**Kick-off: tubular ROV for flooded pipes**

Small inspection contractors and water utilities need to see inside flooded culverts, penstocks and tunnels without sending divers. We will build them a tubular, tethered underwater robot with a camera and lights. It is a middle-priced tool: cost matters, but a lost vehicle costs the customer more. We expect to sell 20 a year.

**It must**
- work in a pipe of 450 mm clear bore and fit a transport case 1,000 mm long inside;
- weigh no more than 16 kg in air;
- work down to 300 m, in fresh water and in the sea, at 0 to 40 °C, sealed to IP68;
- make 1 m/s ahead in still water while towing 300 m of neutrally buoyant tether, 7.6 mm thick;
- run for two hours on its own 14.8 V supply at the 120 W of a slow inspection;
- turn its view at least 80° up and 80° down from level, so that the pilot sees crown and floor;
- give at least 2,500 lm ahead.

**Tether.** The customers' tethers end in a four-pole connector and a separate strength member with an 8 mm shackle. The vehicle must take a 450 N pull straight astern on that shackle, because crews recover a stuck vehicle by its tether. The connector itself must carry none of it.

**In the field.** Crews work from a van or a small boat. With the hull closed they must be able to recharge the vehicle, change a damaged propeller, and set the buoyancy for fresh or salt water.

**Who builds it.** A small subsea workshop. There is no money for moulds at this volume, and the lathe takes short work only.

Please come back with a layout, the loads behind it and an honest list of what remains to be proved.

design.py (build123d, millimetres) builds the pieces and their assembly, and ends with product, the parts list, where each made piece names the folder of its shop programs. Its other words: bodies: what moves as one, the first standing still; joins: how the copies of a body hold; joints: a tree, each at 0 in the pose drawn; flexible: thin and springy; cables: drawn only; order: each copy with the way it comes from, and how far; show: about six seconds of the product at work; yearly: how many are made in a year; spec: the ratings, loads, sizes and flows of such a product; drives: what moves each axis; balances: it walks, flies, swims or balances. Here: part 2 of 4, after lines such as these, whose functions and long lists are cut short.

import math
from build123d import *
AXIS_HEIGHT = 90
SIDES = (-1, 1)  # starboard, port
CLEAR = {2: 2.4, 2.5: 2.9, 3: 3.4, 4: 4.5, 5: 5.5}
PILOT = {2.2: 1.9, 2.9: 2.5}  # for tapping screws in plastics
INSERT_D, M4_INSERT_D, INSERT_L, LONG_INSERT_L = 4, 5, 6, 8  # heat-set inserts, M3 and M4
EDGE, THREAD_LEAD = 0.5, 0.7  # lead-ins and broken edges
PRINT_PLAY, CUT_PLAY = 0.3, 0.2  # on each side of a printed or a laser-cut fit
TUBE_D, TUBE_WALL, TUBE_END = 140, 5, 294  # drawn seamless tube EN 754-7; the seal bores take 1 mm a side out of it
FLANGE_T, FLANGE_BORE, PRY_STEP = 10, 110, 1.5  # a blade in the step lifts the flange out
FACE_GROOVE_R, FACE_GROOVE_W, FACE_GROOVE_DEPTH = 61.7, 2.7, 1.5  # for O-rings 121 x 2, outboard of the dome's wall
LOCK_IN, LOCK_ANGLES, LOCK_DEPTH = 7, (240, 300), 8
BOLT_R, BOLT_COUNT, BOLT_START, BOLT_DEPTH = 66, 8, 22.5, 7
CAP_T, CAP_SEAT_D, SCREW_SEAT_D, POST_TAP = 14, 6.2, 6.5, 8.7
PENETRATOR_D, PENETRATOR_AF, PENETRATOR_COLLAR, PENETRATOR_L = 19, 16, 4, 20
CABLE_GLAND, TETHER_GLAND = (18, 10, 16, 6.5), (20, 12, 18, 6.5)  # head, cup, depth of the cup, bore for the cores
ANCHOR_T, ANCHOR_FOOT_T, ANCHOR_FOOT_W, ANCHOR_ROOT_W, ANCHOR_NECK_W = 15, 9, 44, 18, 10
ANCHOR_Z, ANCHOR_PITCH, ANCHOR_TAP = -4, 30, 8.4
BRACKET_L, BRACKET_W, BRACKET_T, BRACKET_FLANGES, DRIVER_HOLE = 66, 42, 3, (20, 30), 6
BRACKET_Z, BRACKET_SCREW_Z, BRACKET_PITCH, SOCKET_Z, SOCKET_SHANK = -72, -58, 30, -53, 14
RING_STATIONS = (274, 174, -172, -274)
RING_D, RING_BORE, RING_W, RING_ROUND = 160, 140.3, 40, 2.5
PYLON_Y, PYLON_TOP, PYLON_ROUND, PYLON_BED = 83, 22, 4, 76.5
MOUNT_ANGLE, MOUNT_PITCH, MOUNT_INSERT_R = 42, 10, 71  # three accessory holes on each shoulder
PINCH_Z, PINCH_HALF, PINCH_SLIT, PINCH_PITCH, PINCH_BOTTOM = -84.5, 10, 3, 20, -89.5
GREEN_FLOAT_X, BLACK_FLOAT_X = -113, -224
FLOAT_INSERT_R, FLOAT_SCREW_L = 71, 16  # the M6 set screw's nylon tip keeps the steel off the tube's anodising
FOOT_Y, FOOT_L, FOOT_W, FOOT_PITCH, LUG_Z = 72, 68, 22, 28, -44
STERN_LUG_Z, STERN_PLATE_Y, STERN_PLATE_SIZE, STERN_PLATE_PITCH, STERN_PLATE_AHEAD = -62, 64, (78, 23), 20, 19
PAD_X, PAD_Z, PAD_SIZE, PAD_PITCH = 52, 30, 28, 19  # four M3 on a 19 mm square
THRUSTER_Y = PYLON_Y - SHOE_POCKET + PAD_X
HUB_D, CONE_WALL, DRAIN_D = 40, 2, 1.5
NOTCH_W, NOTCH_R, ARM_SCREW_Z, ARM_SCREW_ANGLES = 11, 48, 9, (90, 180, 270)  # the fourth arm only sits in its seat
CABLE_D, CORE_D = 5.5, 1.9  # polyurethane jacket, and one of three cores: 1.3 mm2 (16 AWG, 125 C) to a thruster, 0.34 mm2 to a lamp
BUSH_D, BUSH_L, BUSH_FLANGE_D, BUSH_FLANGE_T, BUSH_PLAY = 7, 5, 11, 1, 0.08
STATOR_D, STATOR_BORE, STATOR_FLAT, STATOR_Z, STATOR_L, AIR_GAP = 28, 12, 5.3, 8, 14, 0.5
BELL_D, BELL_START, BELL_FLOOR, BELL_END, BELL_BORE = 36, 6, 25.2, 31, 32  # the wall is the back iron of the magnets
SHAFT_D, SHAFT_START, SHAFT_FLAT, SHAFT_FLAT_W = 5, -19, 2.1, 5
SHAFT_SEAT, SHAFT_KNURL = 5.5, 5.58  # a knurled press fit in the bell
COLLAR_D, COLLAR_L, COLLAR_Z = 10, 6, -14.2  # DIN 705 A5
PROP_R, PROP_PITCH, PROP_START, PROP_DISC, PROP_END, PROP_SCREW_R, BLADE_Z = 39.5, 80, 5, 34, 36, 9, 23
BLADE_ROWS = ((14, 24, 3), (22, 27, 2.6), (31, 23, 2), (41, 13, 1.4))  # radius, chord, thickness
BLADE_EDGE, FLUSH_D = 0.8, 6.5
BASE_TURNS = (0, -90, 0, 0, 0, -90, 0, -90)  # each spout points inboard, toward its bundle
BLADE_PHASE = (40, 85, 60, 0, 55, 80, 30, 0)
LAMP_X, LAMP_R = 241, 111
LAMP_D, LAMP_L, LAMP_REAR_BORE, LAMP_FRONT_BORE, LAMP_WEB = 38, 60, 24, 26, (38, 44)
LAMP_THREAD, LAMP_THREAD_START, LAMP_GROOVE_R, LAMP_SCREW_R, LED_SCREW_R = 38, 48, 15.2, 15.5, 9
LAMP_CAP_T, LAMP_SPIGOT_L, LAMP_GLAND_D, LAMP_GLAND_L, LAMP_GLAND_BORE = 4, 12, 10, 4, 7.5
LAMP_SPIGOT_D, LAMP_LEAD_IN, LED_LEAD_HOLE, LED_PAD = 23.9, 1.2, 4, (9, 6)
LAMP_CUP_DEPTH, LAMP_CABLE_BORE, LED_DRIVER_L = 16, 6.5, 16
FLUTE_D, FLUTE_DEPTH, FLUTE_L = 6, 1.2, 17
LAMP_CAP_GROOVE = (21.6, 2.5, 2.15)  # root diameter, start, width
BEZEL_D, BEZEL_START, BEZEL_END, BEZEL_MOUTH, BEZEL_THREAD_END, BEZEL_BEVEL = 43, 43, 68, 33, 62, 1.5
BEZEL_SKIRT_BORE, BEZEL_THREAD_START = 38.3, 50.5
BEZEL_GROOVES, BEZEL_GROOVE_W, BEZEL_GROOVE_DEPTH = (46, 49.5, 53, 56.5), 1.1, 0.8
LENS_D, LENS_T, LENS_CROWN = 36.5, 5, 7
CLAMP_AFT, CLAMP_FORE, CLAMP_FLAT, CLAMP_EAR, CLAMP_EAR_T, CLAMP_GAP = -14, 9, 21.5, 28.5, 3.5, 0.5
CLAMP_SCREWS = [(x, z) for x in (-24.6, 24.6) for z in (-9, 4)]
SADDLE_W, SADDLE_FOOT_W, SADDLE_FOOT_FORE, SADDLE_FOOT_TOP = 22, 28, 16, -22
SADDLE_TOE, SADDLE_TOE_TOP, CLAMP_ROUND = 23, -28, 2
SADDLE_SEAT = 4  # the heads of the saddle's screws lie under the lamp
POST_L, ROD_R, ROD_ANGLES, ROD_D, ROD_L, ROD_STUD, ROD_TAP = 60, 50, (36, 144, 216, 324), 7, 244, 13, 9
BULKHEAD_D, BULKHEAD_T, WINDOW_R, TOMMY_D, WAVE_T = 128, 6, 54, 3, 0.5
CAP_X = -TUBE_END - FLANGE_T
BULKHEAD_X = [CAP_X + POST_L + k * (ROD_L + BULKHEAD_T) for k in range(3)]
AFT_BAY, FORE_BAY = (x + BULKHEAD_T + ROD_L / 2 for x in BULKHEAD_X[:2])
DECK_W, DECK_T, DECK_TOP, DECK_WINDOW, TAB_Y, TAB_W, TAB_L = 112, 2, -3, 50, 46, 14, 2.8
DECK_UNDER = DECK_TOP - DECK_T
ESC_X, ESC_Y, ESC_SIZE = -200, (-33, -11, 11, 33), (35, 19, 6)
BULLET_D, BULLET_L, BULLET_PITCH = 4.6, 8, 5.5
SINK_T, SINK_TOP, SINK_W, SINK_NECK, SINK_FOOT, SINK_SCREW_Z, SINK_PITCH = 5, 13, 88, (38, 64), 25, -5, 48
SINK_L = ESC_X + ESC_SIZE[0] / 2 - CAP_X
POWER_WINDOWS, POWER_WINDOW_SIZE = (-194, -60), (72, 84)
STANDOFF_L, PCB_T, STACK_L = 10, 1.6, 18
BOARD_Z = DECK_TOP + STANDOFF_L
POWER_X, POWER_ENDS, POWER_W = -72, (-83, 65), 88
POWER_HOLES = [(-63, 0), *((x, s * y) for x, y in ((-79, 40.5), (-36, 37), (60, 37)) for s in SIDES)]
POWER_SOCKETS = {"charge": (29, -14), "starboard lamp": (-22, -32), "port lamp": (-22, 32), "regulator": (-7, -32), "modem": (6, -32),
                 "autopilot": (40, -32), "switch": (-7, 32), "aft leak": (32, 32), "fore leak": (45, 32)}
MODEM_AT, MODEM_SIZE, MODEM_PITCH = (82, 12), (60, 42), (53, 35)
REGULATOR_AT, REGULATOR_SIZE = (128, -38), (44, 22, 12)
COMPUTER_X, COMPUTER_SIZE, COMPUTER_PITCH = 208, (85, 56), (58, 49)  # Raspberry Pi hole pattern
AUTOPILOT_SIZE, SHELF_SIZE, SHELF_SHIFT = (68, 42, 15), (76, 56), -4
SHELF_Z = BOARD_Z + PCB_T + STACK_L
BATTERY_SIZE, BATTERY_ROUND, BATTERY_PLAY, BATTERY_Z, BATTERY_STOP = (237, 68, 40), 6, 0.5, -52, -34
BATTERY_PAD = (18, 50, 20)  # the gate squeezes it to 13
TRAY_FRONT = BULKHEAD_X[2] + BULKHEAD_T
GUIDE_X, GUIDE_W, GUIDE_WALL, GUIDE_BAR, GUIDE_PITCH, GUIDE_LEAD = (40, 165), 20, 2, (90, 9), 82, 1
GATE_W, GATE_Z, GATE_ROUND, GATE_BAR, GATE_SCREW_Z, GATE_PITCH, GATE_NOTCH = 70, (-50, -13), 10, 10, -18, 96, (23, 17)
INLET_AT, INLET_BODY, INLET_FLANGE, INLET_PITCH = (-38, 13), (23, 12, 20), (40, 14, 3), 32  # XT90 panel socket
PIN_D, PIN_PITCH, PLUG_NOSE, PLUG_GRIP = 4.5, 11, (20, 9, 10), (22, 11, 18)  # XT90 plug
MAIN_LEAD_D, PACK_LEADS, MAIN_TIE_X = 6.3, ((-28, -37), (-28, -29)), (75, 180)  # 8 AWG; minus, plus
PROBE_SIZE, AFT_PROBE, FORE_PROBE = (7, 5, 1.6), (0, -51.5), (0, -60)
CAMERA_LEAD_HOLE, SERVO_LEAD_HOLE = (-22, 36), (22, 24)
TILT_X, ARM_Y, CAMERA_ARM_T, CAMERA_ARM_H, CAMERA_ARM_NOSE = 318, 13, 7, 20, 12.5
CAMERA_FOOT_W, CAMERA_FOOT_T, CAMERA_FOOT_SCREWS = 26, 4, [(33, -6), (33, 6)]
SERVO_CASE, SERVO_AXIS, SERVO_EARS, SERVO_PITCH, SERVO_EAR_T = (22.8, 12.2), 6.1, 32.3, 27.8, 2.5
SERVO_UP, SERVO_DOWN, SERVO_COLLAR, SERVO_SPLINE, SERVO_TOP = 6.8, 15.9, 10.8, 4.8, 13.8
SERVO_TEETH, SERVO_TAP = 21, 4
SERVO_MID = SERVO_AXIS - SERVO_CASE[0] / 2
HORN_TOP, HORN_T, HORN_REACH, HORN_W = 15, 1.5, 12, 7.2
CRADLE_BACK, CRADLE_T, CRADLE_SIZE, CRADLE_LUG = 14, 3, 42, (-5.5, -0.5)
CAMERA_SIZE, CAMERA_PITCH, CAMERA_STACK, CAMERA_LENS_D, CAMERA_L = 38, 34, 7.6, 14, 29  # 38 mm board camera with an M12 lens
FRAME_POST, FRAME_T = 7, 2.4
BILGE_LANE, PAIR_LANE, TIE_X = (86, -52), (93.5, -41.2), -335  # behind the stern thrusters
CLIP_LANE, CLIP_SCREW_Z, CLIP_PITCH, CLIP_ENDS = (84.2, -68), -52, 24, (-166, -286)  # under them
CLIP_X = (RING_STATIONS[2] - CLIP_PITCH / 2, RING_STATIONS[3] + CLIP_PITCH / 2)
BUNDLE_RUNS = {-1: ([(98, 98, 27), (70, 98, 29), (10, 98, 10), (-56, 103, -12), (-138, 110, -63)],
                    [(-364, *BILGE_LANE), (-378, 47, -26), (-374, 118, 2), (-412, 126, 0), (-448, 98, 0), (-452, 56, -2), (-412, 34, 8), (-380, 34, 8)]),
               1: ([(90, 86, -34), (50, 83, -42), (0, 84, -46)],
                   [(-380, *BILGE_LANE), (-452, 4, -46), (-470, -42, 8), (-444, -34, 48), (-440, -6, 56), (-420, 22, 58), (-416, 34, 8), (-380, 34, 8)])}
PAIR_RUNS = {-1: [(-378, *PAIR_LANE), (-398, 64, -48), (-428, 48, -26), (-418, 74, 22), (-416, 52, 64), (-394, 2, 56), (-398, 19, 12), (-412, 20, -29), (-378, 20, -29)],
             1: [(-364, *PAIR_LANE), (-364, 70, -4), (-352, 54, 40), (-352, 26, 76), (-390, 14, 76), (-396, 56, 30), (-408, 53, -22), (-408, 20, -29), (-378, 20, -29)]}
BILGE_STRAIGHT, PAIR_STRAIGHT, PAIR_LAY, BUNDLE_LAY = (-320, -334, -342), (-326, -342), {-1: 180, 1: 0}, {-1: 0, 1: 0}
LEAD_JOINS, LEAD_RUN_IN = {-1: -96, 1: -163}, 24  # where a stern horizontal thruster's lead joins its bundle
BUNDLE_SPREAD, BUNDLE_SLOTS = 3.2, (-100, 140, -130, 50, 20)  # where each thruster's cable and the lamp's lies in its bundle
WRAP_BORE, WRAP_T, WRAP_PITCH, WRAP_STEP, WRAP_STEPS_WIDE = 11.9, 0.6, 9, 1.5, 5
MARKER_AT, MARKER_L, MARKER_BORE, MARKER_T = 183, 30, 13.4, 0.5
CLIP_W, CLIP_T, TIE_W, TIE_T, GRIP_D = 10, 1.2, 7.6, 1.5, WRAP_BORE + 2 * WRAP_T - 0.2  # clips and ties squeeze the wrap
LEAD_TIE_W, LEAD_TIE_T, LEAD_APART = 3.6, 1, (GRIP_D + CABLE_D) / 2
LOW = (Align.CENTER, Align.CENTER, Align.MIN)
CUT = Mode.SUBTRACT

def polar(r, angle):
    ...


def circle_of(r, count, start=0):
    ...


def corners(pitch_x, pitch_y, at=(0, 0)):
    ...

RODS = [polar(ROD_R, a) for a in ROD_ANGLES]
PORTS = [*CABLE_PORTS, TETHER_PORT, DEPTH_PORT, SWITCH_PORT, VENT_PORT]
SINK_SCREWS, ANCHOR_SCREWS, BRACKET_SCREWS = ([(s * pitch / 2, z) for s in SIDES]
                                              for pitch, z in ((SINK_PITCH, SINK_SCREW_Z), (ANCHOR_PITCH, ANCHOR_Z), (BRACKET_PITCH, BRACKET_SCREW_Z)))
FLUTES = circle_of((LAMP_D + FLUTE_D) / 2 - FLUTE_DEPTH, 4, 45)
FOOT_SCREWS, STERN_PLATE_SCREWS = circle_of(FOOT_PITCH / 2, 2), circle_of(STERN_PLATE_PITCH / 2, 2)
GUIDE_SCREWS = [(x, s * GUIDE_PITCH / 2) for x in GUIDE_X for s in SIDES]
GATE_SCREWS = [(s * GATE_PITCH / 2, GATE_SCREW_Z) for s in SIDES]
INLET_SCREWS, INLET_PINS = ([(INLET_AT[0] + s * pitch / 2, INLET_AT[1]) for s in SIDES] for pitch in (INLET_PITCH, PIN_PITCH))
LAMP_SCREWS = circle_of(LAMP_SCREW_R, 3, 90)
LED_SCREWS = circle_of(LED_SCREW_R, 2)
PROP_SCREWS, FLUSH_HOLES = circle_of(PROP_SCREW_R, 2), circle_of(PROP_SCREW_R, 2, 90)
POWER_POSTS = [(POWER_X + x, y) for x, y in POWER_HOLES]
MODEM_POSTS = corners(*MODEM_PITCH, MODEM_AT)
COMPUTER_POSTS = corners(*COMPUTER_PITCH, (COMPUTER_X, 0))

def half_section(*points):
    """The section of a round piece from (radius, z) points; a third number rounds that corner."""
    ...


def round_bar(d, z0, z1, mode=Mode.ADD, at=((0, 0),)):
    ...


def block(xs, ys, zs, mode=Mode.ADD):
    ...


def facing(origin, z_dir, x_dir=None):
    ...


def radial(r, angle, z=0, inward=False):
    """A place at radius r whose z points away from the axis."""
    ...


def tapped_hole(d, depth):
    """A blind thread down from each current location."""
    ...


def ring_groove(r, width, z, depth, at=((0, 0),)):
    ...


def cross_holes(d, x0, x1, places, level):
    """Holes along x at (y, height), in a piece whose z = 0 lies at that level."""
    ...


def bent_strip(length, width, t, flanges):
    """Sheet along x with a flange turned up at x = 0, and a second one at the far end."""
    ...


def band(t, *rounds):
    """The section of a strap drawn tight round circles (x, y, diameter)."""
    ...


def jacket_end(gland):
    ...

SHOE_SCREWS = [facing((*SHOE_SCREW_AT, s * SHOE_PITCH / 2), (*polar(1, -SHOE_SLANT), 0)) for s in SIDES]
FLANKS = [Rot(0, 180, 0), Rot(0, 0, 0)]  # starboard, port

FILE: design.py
def propeller(hand):
    with BuildPart() as blade:
        for r, chord, thickness in BLADE_ROWS:
            with BuildSketch(Plane((r, 0, BLADE_Z), (0, 2 * math.pi * r, hand * PROP_PITCH), (1, 0, 0))):
                with BuildLine():  # a lens section, as the blade works both ways
                    for s in SIDES:
                        ThreePointArc((-chord / 2, s * BLADE_EDGE / 2), (0, s * thickness / 2), (chord / 2, s * BLADE_EDGE / 2))
                        Line((s * chord / 2, -BLADE_EDGE / 2), (s * chord / 2, BLADE_EDGE / 2))
                make_face()
        loft()
        round_bar(2 * PROP_R, PROP_START, PROP_END, Mode.INTERSECT)
    with BuildPart() as prop:
        round_bar(HUB_D, PROP_START, PROP_END)
        with PolarLocations(0, 3, 60):
            add(blade.part)
        bore = BELL_D / 2 + 0.2
        revolve(half_section((0, PROP_START), (bore + EDGE, PROP_START), (bore, PROP_START + EDGE), (bore, BELL_END), (0, BELL_END)), Axis.Z, mode=CUT)
        round_bar(HUB_D - 2 * CONE_WALL, PROP_DISC, PROP_END, CUT)
        round_bar(CLEAR[3], BELL_END, PROP_DISC, CUT, PROP_SCREWS)
        round_bar(FLUSH_D, BELL_END, PROP_DISC, CUT, FLUSH_HOLES)  # water cools the motor and washes the sand out
    return prop.part


def make_propeller_right():
    return propeller(1)


def make_propeller_left():
    return propeller(-1)


BELL_INSIDE = [(BELL_BORE / 2 + 0.3, BELL_START), (BELL_BORE / 2, BELL_START + 0.3), (BELL_BORE / 2, STATOR_Z + STATOR_L),
               (BELL_BORE / 2 - 1, STATOR_Z + STATOR_L), (BELL_BORE / 2 - 1, BELL_FLOOR)]


def make_rotor_bell():
    r = BELL_D / 2
    with BuildPart() as bell:
        revolve(half_section(*BELL_INSIDE, (SHAFT_SEAT / 2, BELL_FLOOR), (SHAFT_SEAT / 2, BELL_END), (r - EDGE, BELL_END), (r, BELL_END - EDGE), (r, BELL_START)), Axis.Z)
        round_bar(3, BELL_FLOOR, BELL_END, CUT, PROP_SCREWS)
        round_bar(FLUSH_D, BELL_FLOOR, BELL_END, CUT, FLUSH_HOLES)
    return bell.part


def make_rotor_shaft():
    with BuildPart() as shaft:
        round_bar(SHAFT_D, SHAFT_START, BELL_FLOOR)
        round_bar(SHAFT_KNURL, BELL_FLOOR, BELL_END)
        rims = shaft.edges().filter_by(GeomType.CIRCLE).sort_by(Axis.Z)
        chamfer([rims[0], rims[-1]], EDGE)
        block((SHAFT_FLAT, SHAFT_D), (-SHAFT_D, SHAFT_D), (COLLAR_Z - SHAFT_FLAT_W / 2, COLLAR_Z + SHAFT_FLAT_W / 2), CUT)
    return shaft.part


def make_stator():
    """Nine wound teeth, dipped in epoxy."""
    top = STATOR_Z + STATOR_L
    with BuildPart() as stator:
        with BuildSketch(Plane.XY.offset(STATOR_Z)):
            Circle(STATOR_D / 2)
            Circle(STATOR_D / 2 - 1.2, mode=CUT)
            with PolarLocations(STATOR_D / 2, 9, 20):
                Rectangle(4, 1.8, mode=CUT)
            with PolarLocations(10.5, 9):
                Rectangle(6, 2.6)
            Circle(8.6)
        extrude(amount=STATOR_L)
        with PolarLocations(0, 9):
            block((8, 12.3), (-2.7, 2.7), (STATOR_Z - 2, top + 2))
        with BuildSketch(Plane.XY.offset(STATOR_Z)):
            Circle(STATOR_BORE / 2)
            with Locations((STATOR_FLAT + 1, 0)):
                Rectangle(2, STATOR_BORE, mode=CUT)
        extrude(amount=STATOR_L, mode=CUT)
    return stator.part


def make_magnet_ring():
    with BuildPart() as ring:
        round_bar(BELL_BORE - 0.1, STATOR_Z, STATOR_Z + STATOR_L)
        round_bar(STATOR_D + 2 * AIR_GAP, STATOR_Z, STATOR_Z + STATOR_L, CUT)
    return ring.part


def make_bush():
    with BuildPart() as bush:
        round_bar(BUSH_D + 0.06, BUSH_FLANGE_T - BUSH_L, 0)  # sold oversize for an H7 seat
        chamfer(bush.edges().sort_by(Axis.Z)[0], 0.3)
        round_bar(BUSH_FLANGE_D, 0, BUSH_FLANGE_T)
        round_bar(SHAFT_D + BUSH_PLAY, -BUSH_L, BUSH_L, CUT)  # D11 once pressed in; PPS takes up under 0.1% of water
    return bush.part


def make_shaft_collar():
    with BuildPart() as collar:
        round_bar(COLLAR_D, -COLLAR_L / 2, COLLAR_L / 2)
        round_bar(SHAFT_D + 0.02, -COLLAR_L, COLLAR_L, CUT)
        with Locations(radial(0, 0)):
            round_bar(3, 0, COLLAR_D, CUT)
    return collar.part


# Lamps

def make_lamp_housing():
    r, rear, front = LAMP_D / 2, LAMP_REAR_BORE / 2, LAMP_FRONT_BORE / 2
    with BuildPart() as housing:
        revolve(half_section((rear + EDGE, 0), (r, 0), (r, LAMP_L - THREAD_LEAD), (r - THREAD_LEAD, LAMP_L), (front, LAMP_L), (front, LAMP_WEB[1]), (0, LAMP_WEB[1]),
                             (0, LAMP_WEB[0]), (rear, LAMP_WEB[0]), (rear, LAMP_LEAD_IN)), Axis.Z)
        ring_groove(LAMP_GROOVE_R, FACE_GROOVE_W, LAMP_L, FACE_GROOVE_DEPTH)
        round_bar(3, *LAMP_WEB, CUT, LED_SCREWS)
        round_bar(LED_LEAD_HOLE, *LAMP_WEB, CUT, [(0, LED_SCREW_R)])
        round_bar(FLUTE_D, 0, FLUTE_L, CUT, FLUTES)
        with Locations(*[facing((x, y, 0), (0, 0, -1)) for x, y in LAMP_SCREWS]):
            tapped_hole(3, BOLT_DEPTH)
    return housing.part


def make_lamp_cap():
    r, spigot, gland, (root, start, width) = LAMP_D / 2, LAMP_SPIGOT_D / 2, LAMP_GLAND_D / 2, LAMP_CAP_GROOVE
    back = -LAMP_CAP_T - LAMP_GLAND_L
    with BuildPart() as cap:
        revolve(half_section((0, back), (gland, back), (gland, -LAMP_CAP_T), (r - EDGE, -LAMP_CAP_T), (r, EDGE - LAMP_CAP_T), (r, 0), (spigot, 0),
                             (spigot, start), (root / 2, start), (root / 2, start + width), (spigot, start + width),
                             (spigot, LAMP_SPIGOT_L - EDGE), (spigot - EDGE, LAMP_SPIGOT_L), (0, LAMP_SPIGOT_L)), Axis.Z)
        round_bar(LAMP_CABLE_BORE, back, LAMP_SPIGOT_L, CUT)
        chamfer(cap.edges().group_by(Axis.Z)[-1].sort_by(SortBy.LENGTH)[0], EDGE)
        round_bar(LAMP_GLAND_BORE, back, back + LAMP_CUP_DEPTH, CUT)  # the lead is potted in
        round_bar(FLUTE_D, -LAMP_CAP_T, 0, CUT, FLUTES)
        round_bar(CLEAR[3], -LAMP_CAP_T, 0, CUT, LAMP_SCREWS)
    return cap.part


def make_lamp_bezel():
    r, thread, core, mouth, seat = BEZEL_D / 2, LAMP_THREAD / 2, (LAMP_THREAD - 1) / 2, BEZEL_MOUTH / 2, LAMP_L + LENS_T
    grooves = [p for z in BEZEL_GROOVES for p in ((r, z), (r - BEZEL_GROOVE_DEPTH, z), (r - BEZEL_GROOVE_DEPTH, z + BEZEL_GROOVE_W), (r, z + BEZEL_GROOVE_W))]
    with BuildPart() as bezel:
        revolve(half_section((thread, BEZEL_THREAD_START), (BEZEL_SKIRT_BORE / 2, BEZEL_THREAD_START), (BEZEL_SKIRT_BORE / 2, BEZEL_START),
                             (r - EDGE, BEZEL_START), (r, BEZEL_START + EDGE), *grooves, (r, BEZEL_END - BEZEL_BEVEL), (r - BEZEL_BEVEL, BEZEL_END),
                             (mouth + BEZEL_BEVEL, BEZEL_END), (mouth, BEZEL_END - BEZEL_BEVEL), (mouth, seat), (core, seat), (core, BEZEL_THREAD_END), (thread, BEZEL_THREAD_END)), Axis.Z)
    return bezel.part


def make_lamp_lens():
    crown = BEZEL_MOUTH / 2 - 0.3
    with BuildPart() as lens:
        with BuildSketch(Plane.XZ):
            with BuildLine():
                Polyline((0, LENS_T + LENS_CROWN), (0, 0), (LENS_D / 2, 0), (LENS_D / 2, LENS_T), (crown, LENS_T))
                TangentArc((0, LENS_T + LENS_CROWN), (crown, LENS_T), tangent=(1, 0))
            make_face()
        revolve(axis=Axis.Z)
    return lens.part


def make_led_module():
    with BuildPart() as led:
        round_bar(LAMP_FRONT_BORE - 1, 0, PCB_T)
        round_bar(8, PCB_T, PCB_T + 1)
        round_bar(3.2, 0, PCB_T, CUT, LED_SCREWS)
        with BuildSketch():  # the leads come up through this notch to the pads on the front
            SlotCenterPoint((0, LAMP_FRONT_BORE / 2), (0, LED_SCREW_R), LED_LEAD_HOLE + 1)
        extrude(amount=PCB_T, mode=CUT)
    return led.part


def make_reflector():
    high, rim = LAMP_L - LAMP_WEB[1] - PCB_T - 0.1, LAMP_FRONT_BORE / 2 - 0.1
    with BuildPart() as cup:
        revolve(half_section((4.1, 0), (5.1, 0), (rim, high - 1), (rim, high), (rim - 0.8, high)), Axis.Z)
    return cup.part


def make_led_driver():
    with BuildPart() as driver:
        block((-8, 8), (-6, 6), (-LED_DRIVER_L, 0))
    return driver.part


def clamp_half(way, ear):
    """Half an octagon with its two ears, above (1) or below (-1) the lamp's axis."""
    with BuildSketch(Plane.XY.offset(CLAMP_AFT), mode=Mode.PRIVATE) as half:
        RegularPolygon(CLAMP_FLAT, 8, major_radius=False, rotation=22.5)
        Rectangle(2 * CLAMP_EAR, 2 * (CLAMP_GAP + ear))
        with Locations((0, way * (CLAMP_GAP - CLAMP_EAR))):
            Rectangle(4 * CLAMP_EAR, 2 * CLAMP_EAR, mode=CUT)
    return half.sketch


def make_lamp_clamp():
    with BuildPart() as clamp:
        extrude(clamp_half(1, CLAMP_EAR_T), amount=CLAMP_FORE - CLAMP_AFT)
        ears = clamp.edges().filter_by(Axis.Y).group_by(Axis.X)
        fillet(ears[0] + ears[-1], CLAMP_ROUND)
        fillet([edge for level in clamp.edges().filter_by(Axis.Z).group_by(Axis.Y)[-2:] for edge in level], CLAMP_ROUND)
        round_bar(LAMP_D, CLAMP_AFT, CLAMP_FORE, CUT)
        with Locations(*[facing((x, 0, z), (0, 1, 0)) for x, z in CLAMP_SCREWS]):
            round_bar(CLEAR[3], 0, 2 * CLAMP_EAR_T, CUT)
    return clamp.part


def make_lamp_saddle():
    sole = RING_D / 2 - LAMP_R
    with BuildPart() as saddle:
        extrude(clamp_half(-1, 7), amount=CLAMP_FORE - CLAMP_AFT)
        block((-SADDLE_FOOT_W / 2, SADDLE_FOOT_W / 2), (sole - 3, SADDLE_TOE_TOP), (CLAMP_AFT, SADDLE_TOE))
        block((-SADDLE_W / 2, SADDLE_W / 2), (sole, -CLAMP_GAP), (CLAMP_AFT, CLAMP_FORE))
        block((-SADDLE_FOOT_W / 2, SADDLE_FOOT_W / 2), (sole - 3, SADDLE_FOOT_TOP), (CLAMP_AFT, SADDLE_FOOT_FORE))
        round_bar(LAMP_D, CLAMP_AFT, SADDLE_FOOT_FORE, CUT)
        round_bar(RING_D, CLAMP_AFT, SADDLE_TOE, CUT, [(0, -LAMP_R)])
        with Locations(*[facing((x, 0, z), (0, -1, 0)) for x, z in CLAMP_SCREWS]):
            round_bar(INSERT_D, 0, INSERT_L + 2, CUT)
        with Locations(*[facing((0, sole, s * MOUNT_PITCH), (0, 1, 0)) for s in SIDES]):
            round_bar(CLEAR[3], -1, SADDLE_SEAT, CUT)
            round_bar(CAP_SEAT_D, SADDLE_SEAT, -sole, CUT)
    return saddle.part


# Electronics tray

def make_tie_rod():
    r = ROD_D / 2
    with BuildPart() as rod:
        revolve(half_section((0, -ROD_STUD), (2 - EDGE, -ROD_STUD), (2, EDGE - ROD_STUD), (2, 0), (r, 0), (r, ROD_L - EDGE), (r - EDGE, ROD_L), (0, ROD_L)), Axis.Z)
        with Locations((0, 0, ROD_L)):
            tapped_hole(4, ROD_TAP)
        with Locations(radial(0, 0, ROD_L / 2)):
            round_bar(TOMMY_D, -ROD_D, ROD_D, CUT)  # for a tommy bar
    return rod.part


def bulkhead_disc():
    with BuildSketch(mode=Mode.PRIVATE) as disc:
        Circle(BULKHEAD_D / 2)
        with Locations(*RODS):
            Circle(CLEAR[4] / 2, mode=CUT)
        with Locations(*[(s * TAB_Y, DECK_TOP - DECK_T / 2) for s in SIDES]):
            Rectangle(TAB_W + 2 * CUT_PLAY, DECK_T + 2 * CUT_PLAY, mode=CUT)
            Circle(2.5, mode=CUT)  # room for the laser to pierce
    return disc.sketch


def make_bulkhead():
    with BuildSketch() as windows:
        Circle(WINDOW_R)
        with Locations((0, DECK_TOP - DECK_T / 2)):
            Rectangle(BULKHEAD_D, 10, mode=CUT)
        with Locations(*RODS):
            Circle(ROD_D, mode=CUT)
        with Locations((0, BATTERY_STOP - WINDOW_R / 2)):
            Rectangle(BULKHEAD_D, WINDOW_R, mode=CUT)  # holds the battery endwise
        fillet(windows.vertices(), 2)
    with BuildPart() as bulkhead:
        extrude(bulkhead_disc(), amount=BULKHEAD_T)
        extrude(windows.sketch, amount=BULKHEAD_T, mode=CUT)
    return bulkhead.part


def battery_way(wall=0):
    grow = BATTERY_PLAY + wall
    with BuildSketch(mode=Mode.PRIVATE) as way:
        with Locations((0, BATTERY_Z + BATTERY_SIZE[2] / 2)):
            RectangleRounded(BATTERY_SIZE[1] + 2 * grow, BATTERY_SIZE[2] + 2 * grow, BATTERY_ROUND + grow)
    return way.sketch


def make_camera_bulkhead():
    """With the bow off, the camera tilted up, the plug drawn and the gate unscrewed, the battery slides out through this bulkhead."""
    with BuildPart() as bulkhead:
        extrude(bulkhead_disc(), amount=BULKHEAD_T)
        extrude(battery_way(), amount=BULKHEAD_T, mode=CUT)
        with Locations(INLET_AT):
            Box(INLET_BODY[0] + 2 * CUT_PLAY, INLET_BODY[1] + 2 * CUT_PLAY, BULKHEAD_T, align=LOW, mode=CUT)
        round_bar(20, 0, BULKHEAD_T, CUT, [CAMERA_LEAD_HOLE, SERVO_LEAD_HOLE])
        round_bar(3, 0, BULKHEAD_T, CUT, CAMERA_FOOT_SCREWS + INLET_SCREWS)
        round_bar(INSERT_D, 0, BULKHEAD_T, CUT, GATE_SCREWS)
        round_bar(PILOT[2.2], 0, BULKHEAD_T, CUT, [FORE_PROBE])
    return bulkhead.part


def make_battery_guide():
    """A hoop under the control deck, with a lead-in toward the bow."""
    with BuildPart() as guide:
        with BuildSketch():
            add(battery_way(GUIDE_WALL))
            with Locations((0, DECK_UNDER - GUIDE_BAR[1] / 2)):
                Rectangle(*GUIDE_BAR)
            with Locations((0, DECK_UNDER - GUIDE_BAR[1])):
                Rectangle(BATTERY_SIZE[1] + 2 * (BATTERY_PLAY + GUIDE_WALL), 2 * GUIDE_BAR[1])
            add(battery_way(), mode=CUT)
        extrude(amount=GUIDE_W / 2, both=True)
        chamfer(guide.faces().sort_by(Axis.Z)[-1].inner_wires()[0].edges(), GUIDE_LEAD)
        with Locations(*[facing((s * GUIDE_PITCH / 2, DECK_UNDER, 0), (0, 1, 0)) for s in SIDES]):
            round_bar(PILOT[2.9], -GUIDE_BAR[1], 0, CUT)
    return guide.part


def make_battery_gate():
    """Presses the battery, by the pad on its aft end, against the middle bulkhead."""
    with BuildPart() as gate:
        with BuildSketch():
            with Locations((0, sum(GATE_Z) / 2)):
                RectangleRounded(GATE_W, GATE_Z[1] - GATE_Z[0], GATE_ROUND)
            with Locations((0, GATE_SCREW_Z)):
                SlotCenterToCenter(GATE_PITCH, GATE_BAR)
            with Locations((-GATE_W / 2, (PACK_LEADS[0][1] + PACK_LEADS[1][1]) / 2)):  # for the battery's leads
                RectangleRounded(*GATE_NOTCH, 4, mode=CUT)
        extrude(amount=BULKHEAD_T)
        round_bar(CLEAR[3], 0, BULKHEAD_T, CUT, GATE_SCREWS)
    return gate.part


def plug_nose(play=0):
    """Two corners are cut off, so it fits one way only."""
    with BuildSketch(Plane.XY.offset(INLET_FLANGE[2]), mode=Mode.PRIVATE) as nose:
        Rectangle(PLUG_NOSE[0] + 2 * play, PLUG_NOSE[1] + 2 * play)
        chamfer(nose.vertices().group_by(Axis.X)[0], 2.5)
    return nose.sketch


def make_battery_socket():
    top = INLET_FLANGE[2]
    with BuildPart() as inlet:
        with BuildSketch():
            SlotOverall(*INLET_FLANGE[:2])
        extrude(amount=top)
        Box(*INLET_BODY, align=(Align.CENTER, Align.CENTER, Align.MAX))
        extrude(plug_nose(0.1), amount=-PLUG_NOSE[2] - EDGE, mode=CUT)
        round_bar(PIN_D, top - PLUG_NOSE[2] - EDGE, top - 1, at=circle_of(PIN_PITCH / 2, 2))
        round_bar(CLEAR[3], 0, top, CUT, circle_of(INLET_PITCH / 2, 2))
    return inlet.part


def make_battery_plug():
    top = INLET_FLANGE[2]
    with BuildPart() as plug:
        with BuildSketch(Plane.XY.offset(top)):
            RectangleRounded(*PLUG_GRIP[:2], 2)
        extrude(amount=PLUG_GRIP[2])
        extrude(plug_nose(), amount=-PLUG_NOSE[2])
        round_bar(PIN_D - 0.04, top - PLUG_NOSE[2], top, CUT, circle_of(PIN_PITCH / 2, 2))  # the slit pins spring in these sleeves
    return plug.part


def deck_blank():
    with BuildSketch(mode=Mode.PRIVATE) as blank:
        Rectangle(ROD_L - 2 * CUT_PLAY, DECK_W)
        with Locations((0, TAB_Y), (0, -TAB_Y)):
            Rectangle(ROD_L + 2 * TAB_L, TAB_W)
    return blank.sketch


def make_power_deck():
    with BuildPart() as deck:
        with BuildSketch():
            add(deck_blank())
            with Locations(*[(x - AFT_BAY, 0) for x in POWER_WINDOWS]):
                RectangleRounded(*POWER_WINDOW_SIZE, 8, mode=CUT)
        extrude(amount=DECK_T)
        with Locations((-AFT_BAY, 0)):
            round_bar(CLEAR[2.5], 0, DECK_T, CUT, POWER_POSTS)
    return deck.part


def make_control_deck():
    with BuildPart() as deck:
        extrude(deck_blank(), amount=DECK_T)
        with Locations((-FORE_BAY, 0)):
            round_bar(CLEAR[2.5], 0, DECK_T, CUT, MODEM_POSTS + COMPUTER_POSTS)
            round_bar(CLEAR[3], 0, DECK_T, CUT, GUIDE_SCREWS)
            round_bar(DECK_WINDOW, 0, DECK_T, CUT, [((MODEM_AT[0] + COMPUTER_X) / 2, 0)])  # air passes round the boards
    return deck.part


def make_controller_heat_sink():
    """Carries four speed controllers on each face; its foot is screwed with heat paste to the stern cap, which the water cools.
    About 1.6 K/W in all, so the 20 W that they lose at full thrust warm it by 32 K. z points down."""
    with BuildPart() as sink:
        bent_strip(SINK_L, SINK_NECK[1], SINK_T, [SINK_FOOT])
        block((SINK_NECK[0], SINK_L), (-SINK_W / 2, SINK_W / 2), (0, SINK_T))
        cross_holes(CLEAR[4], 0, SINK_T, SINK_SCREWS, SINK_TOP)
    return sink.part


def make_autopilot_shelf():
    with BuildPart() as shelf:
        with BuildSketch():
            with Locations((SHELF_SHIFT, 0)):
                RectangleRounded(*SHELF_SIZE, 3)
        extrude(amount=DECK_T)
        round_bar(CLEAR[2.5], 0, DECK_T, CUT, corners(*COMPUTER_PITCH))
    return shelf.part


def make_power_board():
    with BuildPart() as board:
        block(POWER_ENDS, (-POWER_W / 2, POWER_W / 2), (0, PCB_T))
        round_bar(2.7, 0, PCB_T, CUT, POWER_HOLES)
    return board.part


def make_case(size, radius):
    """A bought unit in a plain case or sleeve, standing on z = 0."""
    with BuildPart() as case:
        Box(*size, align=LOW)
        fillet(case.edges().filter_by(Axis.X), radius)
    return case.part


def make_speed_controller():
    """The motor's cores plug into three bullet sockets; their plugs pass a port and its nut one after the other."""
    with BuildPart() as controller:
        add(make_case(ESC_SIZE, 1.5))
        with Locations(Plane.YZ.offset(-ESC_SIZE[0] / 2).location):
            round_bar(BULLET_D, -BULLET_L, 0, at=[(n * BULLET_PITCH, ESC_SIZE[2] / 2) for n in (-1, 0, 1)])
    return controller.part


def make_leak_probe():
    with BuildPart() as probe:
        add(make_case(PROBE_SIZE, 0.5))
        round_bar(CLEAR[2], 0, PROBE_SIZE[2], CUT)
    return probe.part


def make_computer():
    aft = COMPUTER_PITCH[0] / 2 + 3.5 - COMPUTER_SIZE[0]
    with BuildPart() as computer:
        block((aft, aft + COMPUTER_SIZE[0]), (-COMPUTER_SIZE[1] / 2, COMPUTER_SIZE[1] / 2), (0, PCB_T))
        block((aft - 2, aft + 19), (10, 26), (PCB_T, 15))  # Ethernet
        for y in (-19, -1):
            block((aft - 2, aft + 15), (y - 7, y + 7), (PCB_T, 17))  # USB
        block((-4, 11), (-10, 5), (PCB_T, 8))  # processor under its sink
        block((-25, 25), (-27, -22), (PCB_T, 10))  # 40-pin header
        round_bar(2.7, 0, PCB_T, CUT, corners(*COMPUTER_PITCH))
    return computer.part


def make_autopilot():
    length, width, high = AUTOPILOT_SIZE
    with BuildPart() as unit:
        Box(length, width, high, align=LOW)
        fillet(unit.edges().filter_by(Axis.Z), 4)
        with Locations((6, 0, high)):
            with GridLocations(14, 22, 3, 2):
                Box(5, 11, 4, mode=CUT)  # sockets
    return unit.part

def make_modem():
    length, width = MODEM_SIZE
    with BuildPart() as modem:
        Box(length, width, PCB_T, align=LOW)
        block((length / 2 - 20, length / 2), (-3, 13), (PCB_T, 15))  # Ethernet
        block((-length / 2, 8 - length / 2), (-12, 12), (PCB_T, 12))  # tether and supply terminals
        block((-16, 6), (-14, 14), (PCB_T, 7))
        round_bar(2.7, 0, PCB_T, CUT, corners(*MODEM_PITCH))
    return modem.part


# Camera: the origin lies on the tilt axis, in the vehicle's middle plane

def make_camera_arm():
    root, half = TRAY_FRONT - TILT_X, CAMERA_ARM_H / 2
    with BuildPart() as arm:
        with BuildSketch(Plane.XZ.offset(-ARM_Y)):
            Circle(CAMERA_ARM_NOSE)
            Rectangle(2 * CAMERA_ARM_NOSE, CAMERA_ARM_H, mode=Mode.INTERSECT)
            with Locations((root / 2, 0)):
                Rectangle(-root, CAMERA_ARM_H)
            with Locations((SERVO_MID, 0)):
                Rectangle(SERVO_CASE[0] + 0.5, SERVO_CASE[1] + 0.5, mode=CUT)
                with Locations(*circle_of(SERVO_PITCH / 2, 2)):
                    Circle(PILOT[2.2] / 2, mode=CUT)
        extrude(amount=-CAMERA_ARM_T)
        block((root, root + CAMERA_FOOT_T), (ARM_Y, ARM_Y + CAMERA_FOOT_W), (-half, half))
        with BuildSketch():  # gusset
            Polygon((root + 1, ARM_Y + 1), (root + 30, ARM_Y + 1), (root + 1, ARM_Y + 16), align=None)
        extrude(amount=1.5, both=True)
        with Locations(facing((root, 0, 0), (1, 0, 0), (0, 1, 0))):
            round_bar(CLEAR[3], 0, CAMERA_FOOT_T, CUT, CAMERA_FOOT_SCREWS)
    return arm.part


def make_camera_cradle():
    with BuildPart() as cradle:
        with BuildSketch(Plane.YZ.offset(CRADLE_BACK)):
            RectangleRounded(CRADLE_SIZE, CRADLE_SIZE, 3)
            with Locations(*corners(CAMERA_PITCH, CAMERA_PITCH)):
                Circle(CLEAR[2] / 2, mode=CUT)
            with Locations((-13, 0)):
                RectangleRounded(9, 16, 2, mode=CUT)  # the camera's plug
        extrude(amount=CRADLE_T)
        with BuildSketch(Plane.XZ.offset(-CRADLE_LUG[1])):
            Circle(7)
            Polygon((0, -7), (CRADLE_BACK, -10), (CRADLE_BACK, 10), (0, 7), align=None)
            Circle(CLEAR[2] / 2, mode=CUT)
        extrude(amount=CRADLE_LUG[1] - CRADLE_LUG[0])
        with BuildSketch(Plane.XZ.offset(-CRADLE_LUG[1])):  # the horn drives in this pocket
            with Locations(((HORN_REACH - HORN_W / 2) / 2, 0)):
                SlotOverall(HORN_REACH + HORN_W / 2 + 0.4, HORN_W + 0.4)
        extrude(amount=HORN_T, mode=CUT)
    return cradle.part


def make_camera_frame():
    posts = corners(CAMERA_PITCH, CAMERA_PITCH)
    with BuildPart() as frame:
        with BuildSketch(Plane.XY.offset(FRAME_POST)):
            RectangleRounded(CAMERA_PITCH + 6, CAMERA_PITCH + 6, 2.5)
            Circle(CAMERA_LENS_D / 2 + 2, mode=CUT)
            with Locations((0, CAMERA_PITCH / 2 + 3), (0, -CAMERA_PITCH / 2 - 3)):
                SlotOverall(CAMERA_PITCH - 8, 10, mode=CUT)
        extrude(amount=FRAME_T)
        round_bar(5, 0, FRAME_POST, at=posts)
        round_bar(PILOT[2.2], 0, FRAME_POST, CUT, posts)
    return frame.part


def make_camera():
    half, posts = CAMERA_SIZE / 2, corners(CAMERA_PITCH, CAMERA_PITCH)
    with BuildPart() as camera:
        for z in (0, CAMERA_STACK - PCB_T):
            block((-half, half), (-half, half), (z, z + PCB_T))
        round_bar(3.6, 0, CAMERA_STACK, at=posts)
        block((-8.5, 8.5), (-8.5, 8.5), (CAMERA_STACK, CAMERA_STACK + 5))
        round_bar(12, CAMERA_STACK, CAMERA_L - 1)
        round_bar(CAMERA_LENS_D, CAMERA_L - 9, CAMERA_L)
        round_bar(9, CAMERA_L - 0.8, CAMERA_L, CUT)
        round_bar(CLEAR[2], 0, CAMERA_STACK, CUT, posts)
    return camera.part


def make_servo_case():
    length, width = SERVO_CASE
    with BuildPart() as case:
        with Locations((SERVO_MID, 0)):
            block((-length / 2, length / 2), (-width / 2, width / 2), (-SERVO_DOWN, SERVO_UP))
            Box(SERVO_EARS, width, SERVO_EAR_T, align=LOW)
            round_bar(2.3, 0, SERVO_EAR_T, CUT, circle_of(SERVO_PITCH / 2, 2))
        round_bar(11.6, SERVO_UP, SERVO_COLLAR)
        round_bar(5.6, SERVO_UP, SERVO_COLLAR, at=[(-6.6, 0)])
        round_bar(SERVO_SPLINE + 0.1, SERVO_COLLAR - 2, SERVO_COLLAR, CUT)
    return case.part


def servo_spline():
    with BuildSketch(Plane.XY.offset(SERVO_COLLAR), mode=Mode.PRIVATE) as spline:
        Polygon(*[polar(SERVO_SPLINE / 2 - 0.25 * (k % 2), 180 * k / SERVO_TEETH) for k in range(2 * SERVO_TEETH)], align=None)
    return spline.sketch


def make_servo_output():
    with BuildPart() as output:
        round_bar(SERVO_SPLINE, SERVO_COLLAR - 2, SERVO_COLLAR)
        extrude(servo_spline(), amount=SERVO_TOP - SERVO_COLLAR)
        round_bar(2, SERVO_TOP - SERVO_TAP, SERVO_TOP, CUT)
    return output.part


def make_servo_horn():
    with BuildPart() as horn:
        round_bar(HORN_W, SERVO_COLLAR + 0.5, HORN_TOP - HORN_T)
        with BuildSketch(Plane.XY.offset(HORN_TOP)):
            with Locations(((HORN_REACH - HORN_W / 2) / 2, 0)):
                SlotOverall(HORN_REACH + HORN_W / 2, HORN_W)
        extrude(amount=-HORN_T)
        extrude(servo_spline(), amount=SERVO_TOP - SERVO_COLLAR, mode=CUT)
        round_bar(CLEAR[2], SERVO_TOP, HORN_TOP, CUT)
    return horn.part


# Standard parts

def screw(d, length, head, socket):
    """head: (radius, z) points from the shank to the top."""
    tip, top = 0.12 * d, head[-1][1]
    with BuildPart() as part:
        revolve(half_section((0, -length), (d / 2 - tip, -length), (d / 2, tip - length), *head, (0, top)), Axis.Z)
        with BuildSketch(Plane.XY.offset(top)):
            if socket:
                RegularPolygon(socket / 2, 6, major_radius=False)
            else:
                Rectangle(d, d / 4)
                Rectangle(d / 4, d)
        extrude(amount=-0.38 * d, mode=CUT)
    return part.part


def make_cap_screw(d, length):
    r, socket = {3: (2.75, 2.5), 4: (3.5, 3), 5: (4.25, 4)}[d]
    return screw(d, length, [(d / 2, 0), (r, 0), (r, 0.9 * d), (r - 0.1 * d, d)], socket)


def make_button_screw(d, length):
    r, socket = 0.95 * d, {3: 2, 4: 2.5}[d]
    return screw(d, length, [(d / 2, 0), (r, 0), (r, 0.3 * d, 0.3 * d), (0.45 * d, 0.55 * d)], socket)


def make_pan_screw(d, length):
    r = {2: 2, 2.2: 2.1, 2.5: 2.5, 2.9: 2.75}[d]
    return screw(d, length, [(d / 2, 0), (r, 0), (r, 0.4 * d), (0.62 * r, 0.8 * d)], None)


def make_set_screw(d, length):
    return screw(d, length, [(d / 2, 0)], d / 2)


def make_thumb_screw(d, length):
    """DIN 464; the knurl is left off"""
    with BuildPart() as part:
        revolve(half_section((0, -length), (d / 2 - 0.3, -length), (d / 2, 0.3 - length), (d / 2, 0), (d, 0), (d, 5), (2 * d, 5, EDGE), (2 * d, 7.5, EDGE), (0, 7.5)), Axis.Z)
    return part.part


def make_sleeve(bore, d, z0, z1):
    with BuildPart() as sleeve:
        round_bar(d, z0, z1)
        round_bar(bore, z0, z1, CUT)
    return sleeve.part


def make_hexagon(d, flats, length, stud=0, depth=None):
    """A nut or standoff on z = 0; depth: of the blind threads."""
    with BuildPart() as part:
        with BuildSketch():
            RegularPolygon(flats / 2, 6, major_radius=False)
        extrude(amount=length)
        round_bar(d, length - (depth or length), length, CUT)
        if stud:
            round_bar(d, -stud, 0)
        elif depth:
            round_bar(d, 0, depth, CUT)
    return part.part


def make_lock_nut():
    with BuildPart() as nut:
        add(make_hexagon(4, 7, 3.2))
        add(make_sleeve(4, 6.4, 3.2, 5))
    return nut.part


def make_o_ring(bore, cord):
    with BuildPart() as ring:
        Torus((bore + cord) / 2, cord / 2)
    return ring.part


# Places

FORE, AFT, PORT, STARBOARD, UP, DOWN = (0, -1, 0), (0, 1, 0), (1, 0, 0), (-1, 0, 0), (0, 0, 1), (0, 0, -1)
FLIP = Rot(180, 0, 0)


def spot(x, y, z):
    """The point x ahead of the tube's middle, y to port and z above the hull axis."""
    return Vector(FORE) * x + Vector(PORT) * y + Vector(UP) * (AXIS_HEIGHT + z)


def upright(x, y, z):
    return facing(spot(x, y, z), UP, FORE)


def station(x, way=1):
    """On the hull axis: z toward the bow (1) or the stern (-1), y up."""
    return facing(spot(x, 0, 0), Vector(FORE) * way, Vector(PORT) * way)


def each(places, *inner):
    return [place * Location(p) for place in places for p in inner]


def level(points, z):
    return [upright(x, y, z) for x, y in points]


def flipped(places):
    return each(places, FLIP)


def on_cap(points, proud=0):
    return [facing(spot(CAP_X - CAP_T - proud, y, z), AFT, STARBOARD) for y, z in points]


RINGS = [station(x) for x in RING_STATIONS]
FLOATS = [station(GREEN_FLOAT_X), station(BLACK_FLOAT_X)]
FLOAT_SCREWS = each(FLOATS, radial(TUBE_D / 2 + FLOAT_SCREW_L, 270))
FLANGES = [station(way * TUBE_END, way) for way in (1, -1)]
BOW, STERN = each(FLANGES, (0, 0, FLANGE_T))
PORT_SEATS = on_cap(PORTS)
THRUSTER_NAMES = [f"{side} {kind} propeller" for kind in ("bow vertical", "bow horizontal", "stern horizontal", "stern vertical") for side in ("starboard", "port")]
THRUSTERS = [facing(spot(x, s * THRUSTER_Y, 0), flow, Vector(STARBOARD) * s) * Pos(0, 0, -PAD_Z) for x, flow in zip(RING_STATIONS, (UP, FORE, AFT, UP)) for s in SIDES]
SHOES = each(RINGS, *FLANKS)
SHOE_HOLES = each(SHOES, *SHOE_SCREWS)
BASES = [place * Rot(0, 0, turn) for place, turn in zip(THRUSTERS, BASE_TURNS)]
ROTORS = [place * Rot(0, 0, phase) for place, phase in zip(THRUSTERS, BLADE_PHASE)]
# The vertical four are handed diagonally. The two horizontal propellers of a side turn against each other, so their torques cancel in a turn as well as straight ahead.
RIGHT_HANDED, LEFT_HANDED = (0, 2, 3, 7), (1, 4, 5, 6)
SADDLES = [RINGS[0] * Rot(0, 0, s * (MOUNT_ANGLE - 90)) * Pos(0, LAMP_R, 0) for s in SIDES]
LAMPS = each(SADDLES, (0, 0, LAMP_X - RING_STATIONS[0]))
FEET = [facing(spot(x, s * FOOT_Y, -AXIS_HEIGHT), UP, Vector(FORE) * s) for x in RING_STATIONS[:2] for s in SIDES]  # the stern rests on the floats
STERN_STACKS = flipped([upright(RING_STATIONS[3], s * STERN_PLATE_Y, STERN_LUG_Z) for s in SIDES])
PINCHES = [facing(spot(x + s * PINCH_PITCH / 2, PINCH_HALF, PINCH_Z), PORT, FORE) for x in RING_STATIONS for s in SIDES]
PINCH_BACKS = flipped(each(PINCHES, (0, 0, -2 * PINCH_HALF)))
CAP_OUTSIDE = CAP_X - CAP_T
CABLE_END, TETHER_END = (CAP_OUTSIDE - jacket_end(gland) for gland in (CABLE_GLAND, TETHER_GLAND))
ANCHOR, BRACKET = (facing(spot(CAP_OUTSIDE, 0, z), UP, AFT) for z in (ANCHOR_Z - ANCHOR_T / 2, BRACKET_Z))
SOCKET = facing(spot(CAP_OUTSIDE - BRACKET_L, 0, SOCKET_Z), AFT, STARBOARD)
LOCKS = each(FLANGES, *[radial(TUBE_D / 2, a, -LOCK_IN) for a in LOCK_ANGLES])
PAD_HOLES = each(each(THRUSTERS, radial(PAD_X, 0, PAD_Z)), *corners(PAD_PITCH, PAD_PITCH))
ARM_SCREWS = each(THRUSTERS, *[radial(NOTCH_R, a, ARM_SCREW_Z) for a in ARM_SCREW_ANGLES])
COLLAR_SCREWS = each(ROTORS, radial(SHAFT_FLAT + 4, 0, COLLAR_Z))
SADDLE_HOLES = each(SADDLES, *[facing((0, RING_D / 2 - LAMP_R, s * MOUNT_PITCH), (0, 1, 0)) for s in SIDES])
CLAMP_HOLES = each(SADDLES, *[facing((x, -CLAMP_GAP, z), (0, 1, 0)) for x, z in CLAMP_SCREWS])
FOOT_HOLES, STERN_PLATE_HOLES = each(FEET, *FOOT_SCREWS), each(STERN_STACKS, *STERN_PLATE_SCREWS)
BULKHEADS = [station(x) for x in BULKHEAD_X]
BOARD_TOP, RAIL_Z, PORT_INSIDE = BOARD_Z + PCB_T, SHELF_Z + DECK_T + 6, CAP_OUTSIDE + PENETRATOR_L
UPPER_TIER, LOWER_TIER = SINK_TOP, SINK_TOP - SINK_T - ESC_SIZE[2]
ESC_AFT, ESC_FORE = ESC_X - ESC_SIZE[0] / 2, ESC_X + ESC_SIZE[0] / 2
MODEM_AFT, AUTOPILOT_AFT = MODEM_AT[0] - MODEM_SIZE[0] / 2, COMPUTER_X + SHELF_SHIFT - AUTOPILOT_SIZE[0] / 2
COMPUTER_AFT = COMPUTER_X + COMPUTER_PITCH[0] / 2 + 1.5 - COMPUTER_SIZE[0]
REGULATOR_FORE, REGULATOR_TOP = REGULATOR_AT[0] + REGULATOR_SIZE[0] / 2, DECK_TOP + REGULATOR_SIZE[2]
ESC_LANES = [(s * y, tier) for y, tier in ((ESC_Y[2], UPPER_TIER), (ESC_Y[3], UPPER_TIER), (ESC_Y[3], LOWER_TIER), (ESC_Y[2], LOWER_TIER)) for s in SIDES]  # one for each thruster
BOARD_POSTS = POWER_POSTS + MODEM_POSTS + COMPUTER_POSTS
END_PAD = facing(spot(BULKHEAD_X[1] + BULKHEAD_T, 0, BATTERY_STOP - BATTERY_PAD[0] / 2), FORE, UP)
INLET, GATE_HOLES = station(TRAY_FRONT) * Pos(*INLET_AT), each([station(TRAY_FRONT)], *GATE_SCREWS)
PROBES = [station(CAP_X) * Pos(*AFT_PROBE), station(BULKHEAD_X[2], -1) * Pos(*FORE_PROBE)]
TILT = upright(TILT_X, 0, 0)
SERVO = facing(spot(TILT_X, ARM_Y, 0), STARBOARD, FORE)
CAMERA = station(TILT_X + CRADLE_BACK + CRADLE_T)


# Cable ways

PHASES, LAMP_POLES = ("blue plastic", "white plastic", "green plastic"), ("red rubber", "yellow plastic", "black rubber")


def course(points, widest=60):
    """Points and directions along straight runs through the corner points, each corner bent as widely as its runs allow."""
    runs = [b - a for a, b in zip(points, points[1:])]
    ways = [run.normalized() for run in runs]
    turns = [0, *(math.tan(math.radians(a.get_angle(b)) / 2) for a, b in zip(ways, ways[1:])), 0]
    room = [(run.length - 1) / max(a + b, 0.001) for run, a, b in zip(runs, turns, turns[1:])]
    marks = [(points[0], ways[0])]
    for k in range(1, len(runs)):
        back = min(room[k - 1], room[k], widest) * turns[k]
        if back > 0.1:
            marks += [(points[k] - ways[k - 1] * back, ways[k - 1]), (points[k] + ways[k] * back, ways[k])]
    return marks + [(points[-1], ways[-1])]


def spots(points, side=1):
    return [spot(x, side * y, z) for x, y, z in points]


def frames(points):
    """Planes across a bundle, one every WRAP_STEP, that follow it without twisting."""
    marks = course(points, 300)
    path = Wire([Edge.make_line(a, b) if u.get_angle(v) < 0.1 else Edge.make_tangent_arc(a, u, b) for (a, u), (b, v) in zip(marks, marks[1:])])
    planes, across, along = [], Vector(UP), 0
    for edge in path.edges():
        while along < edge.length:
            way = edge % (along / edge.length)
            across = (across - way * across.dot(way)).normalized()
            planes.append(Plane(edge @ (along / edge.length), across, way))
            along += WRAP_STEP
        along -= edge.length
    return planes


BUNDLES = {s: frames(spots([*fore, *((x, *CLIP_LANE) for x in (CLIP_ENDS[0], CLIP_X[0] + CLIP_W / 2, CLIP_X[1] - CLIP_W / 2, CLIP_ENDS[1])),
                            *((x, *BILGE_LANE) for x in BILGE_STRAIGHT), *aft], s))
           for s, (fore, aft) in BUNDLE_RUNS.items()}  # two bow thrusters and a lamp
PAIRS = {s: frames(spots([*((x, *PAIR_LANE) for x in PAIR_STRAIGHT), *run], s)) for s, run in PAIR_RUNS.items()}  # two stern thrusters
OUTWARD = {s: spot(0, s * PAIR_LANE[0], PAIR_LANE[1]) - spot(0, s * BILGE_LANE[0], BILGE_LANE[1]) for s in SIDES}  # from a bundle to what is tied beside it
ALONGSIDE = {s: [Plane(p.origin, OUTWARD[s] - p.z_dir * OUTWARD[s].dot(p.z_dir), p.z_dir) for p in BUNDLES[s] if CLIP_X[1] < p.origin.dot(Vector(FORE)) < LEAD_JOINS[s]]
             for s in SIDES}
CLIPS = [facing(spot(x, s * PYLON_BED, CLIP_SCREW_Z), Vector(PORT) * s, DOWN) for x in CLIP_X for s in SIDES]
TIES = [facing(spot(TIE_X, s * BILGE_LANE[0], BILGE_LANE[1]), FORE, OUTWARD[s]) for s in SIDES]


def make_wrap(planes):
    """Spiral wrap wound along a bundle: turn by turn, a strip between its four edges."""
    steps, inner, outer = round(WRAP_PITCH / WRAP_STEP), WRAP_BORE / 2, WRAP_BORE / 2 + WRAP_T
    spirals = [[plane.from_local_coords(polar(r, 360 * k / steps)) for k, plane in enumerate(planes[ahead:])]
               for r, ahead in ((inner, 0), (outer, 0), (outer, WRAP_STEPS_WIDE), (inner, WRAP_STEPS_WIDE))]
    turns = [[Edge.make_spline(p[k:k + steps + 1], [(p[n + 1] - p[n - 1]).normalized() for n in (k, k + steps)], scale=False) for p in spirals]
             for k in range(1, len(spirals[-1]) - steps - 1, steps)]
    sides = [(turn[k - 1], turn[k]) for turn in turns for k in range(4)]
    ends = [[Edge.make_line(turns[-end][a] @ end, turns[-end][b] @ end) for a, b in ((0, 1), (3, 2))] for end in (0, 1)]
    with BuildPart() as wrap:
        add(Solid(Shell([Face.make_surface_from_curves(*edges) for edges in sides + ends])), clean=False)
    return wrap.part


def make_cable_marker():
    """A tag that wraps round the loop and sticks to itself, drawn as a sleeve"""
    first, last = (round((MARKER_AT + s * MARKER_L / 2) / WRAP_STEP) for s in SIDES)
    with BuildPart() as marker:
        for d, mode in ((MARKER_BORE + 2 * MARKER_T, Mode.ADD), (MARKER_BORE, CUT)):
            with BuildSketch(*PAIRS[-1][first:last + 1:4]):
                Circle(d / 2)
            loft(mode=mode)
    return marker.part


def make_cable_clip():
    """A P-clip round a bundle and the stern horizontal thruster's lead: its doubled tab lies on z = 0, round the screw. The loop is drawn closed"""
    down, out, way = CLIP_SCREW_Z - CLIP_LANE[1], CLIP_LANE[0] - PYLON_BED, OUTWARD[1].normalized() * LEAD_APART
    with BuildPart() as clip:
        with BuildSketch(Plane.XZ):
            with Locations((-CLIP_W / 2, 0)):
                Rectangle(down + CLIP_W / 2, 2 * CLIP_T, align=Align.MIN)
            with Locations((down, out)):
                Circle(GRIP_D / 2 + CLIP_T / 2, mode=CUT)
            add(band(CLIP_T, (down, out, GRIP_D), (down - way.Z, out + way.X, CABLE_D)))
        extrude(amount=CLIP_W / 2, both=True)
        round_bar(CLEAR[4], 0, 2 * CLIP_T, CUT)
    return clip.part


def make_lead_tie(*rounds):
    with BuildPart() as tie:
        extrude(band(LEAD_TIE_T, *rounds), amount=LEAD_TIE_W / 2, both=True)
    return tie.part


def make_cable_tie():
    apart, d = math.dist(BILGE_LANE, PAIR_LANE), GRIP_D
    with BuildPart() as tie:
        with BuildSketch():
            with Locations((apart / 2, 0)):
                SlotCenterToCenter(apart, d + 2 * TIE_T)
                SlotCenterToCenter(apart, d, mode=CUT)
        extrude(amount=TIE_W / 2, both=True)
        block((-d / 2 - 4.4, -d / 2 - 0.4), (-3.5, 3.5), (-TIE_W / 2, TIE_W / 2))  # ratchet head
    return tie.part


def cable(d, finish, marks, last="hull"):
    through = [["hull", [round(v, 2) for v in point], [round(v, 3) for v in way]] for point, way in marks]
    through[-1][0] = last
    return {"d": d, "finish": finish, "through": through}


def lead(d, finish, *points, last="hull"):
    return cable(d, finish, course(spots(points), 5 * d), last)


def twin(d, pole, *points):
    """A red and a black lead, shifted from the points by pole and against it."""
    return [lead(d, finish, *(Vector(p) + Vector(pole) * s for p in points)) for s, finish in ((1, "red rubber"), (-1, "black rubber"))]


def socket(name, *heights):
    """Points down to a plug of the power board, or up from it."""
    x, y = POWER_SOCKETS[name]
    return [(POWER_X + x, y, z) for z in heights]


def laid_up(d, finishes, places, *points):
    """Cores that leave a potting apart, at places about the first point, and go on side by side."""
    marks, offsets = course(spots(points), 8 * d), [Vector(PORT) * y + Vector(UP) * z for y, z in places]
    closer = d / math.dist(*places[:2])
    runs = [[(point + offset, way) for point, way in marks[:2]] for offset in offsets]
    for (_, before), (point, way) in zip(marks[1:], marks[2:]):
        if before.get_angle(way) > 0.1:
            offsets = [offset.rotate(Axis((0, 0, 0), before.cross(way)), before.get_angle(way)) for offset in offsets]
        for run, offset in zip(runs, offsets):
            run.append((point + offset * closer, way))
    return [cable(d, finish, run) for finish, run in zip(finishes, runs)]


def outside_cable(start, planes, slot, port, lay):
    """Straight out of a thruster or lamp, into its slot in a bundle, along it with a twist of lay degrees, and into the resin of its penetrator."""
    last, mouth = len(planes) - 1, CAP_OUTSIDE - CABLE_GLAND[0]
    along = [(planes[k].from_local_coords(polar(BUNDLE_SPREAD, slot + lay * k / last)), planes[k].z_dir) for k in [*range(0, last - 3, 8), last]]
    (first, onward), (final, ahead) = along[0], along[-1]
    head = course([*start[1:], first - onward * 9, first], 120)
    tail = course([final, final + ahead * 11, *spots([(mouth - 11, *port), (mouth, *port)])], 25)
    return cable(CABLE_D, "black rubber", [(start[0], head[0][1]), *head[:-1], *along, *tail[1:], (spot(CABLE_END, *port), Vector(FORE))])
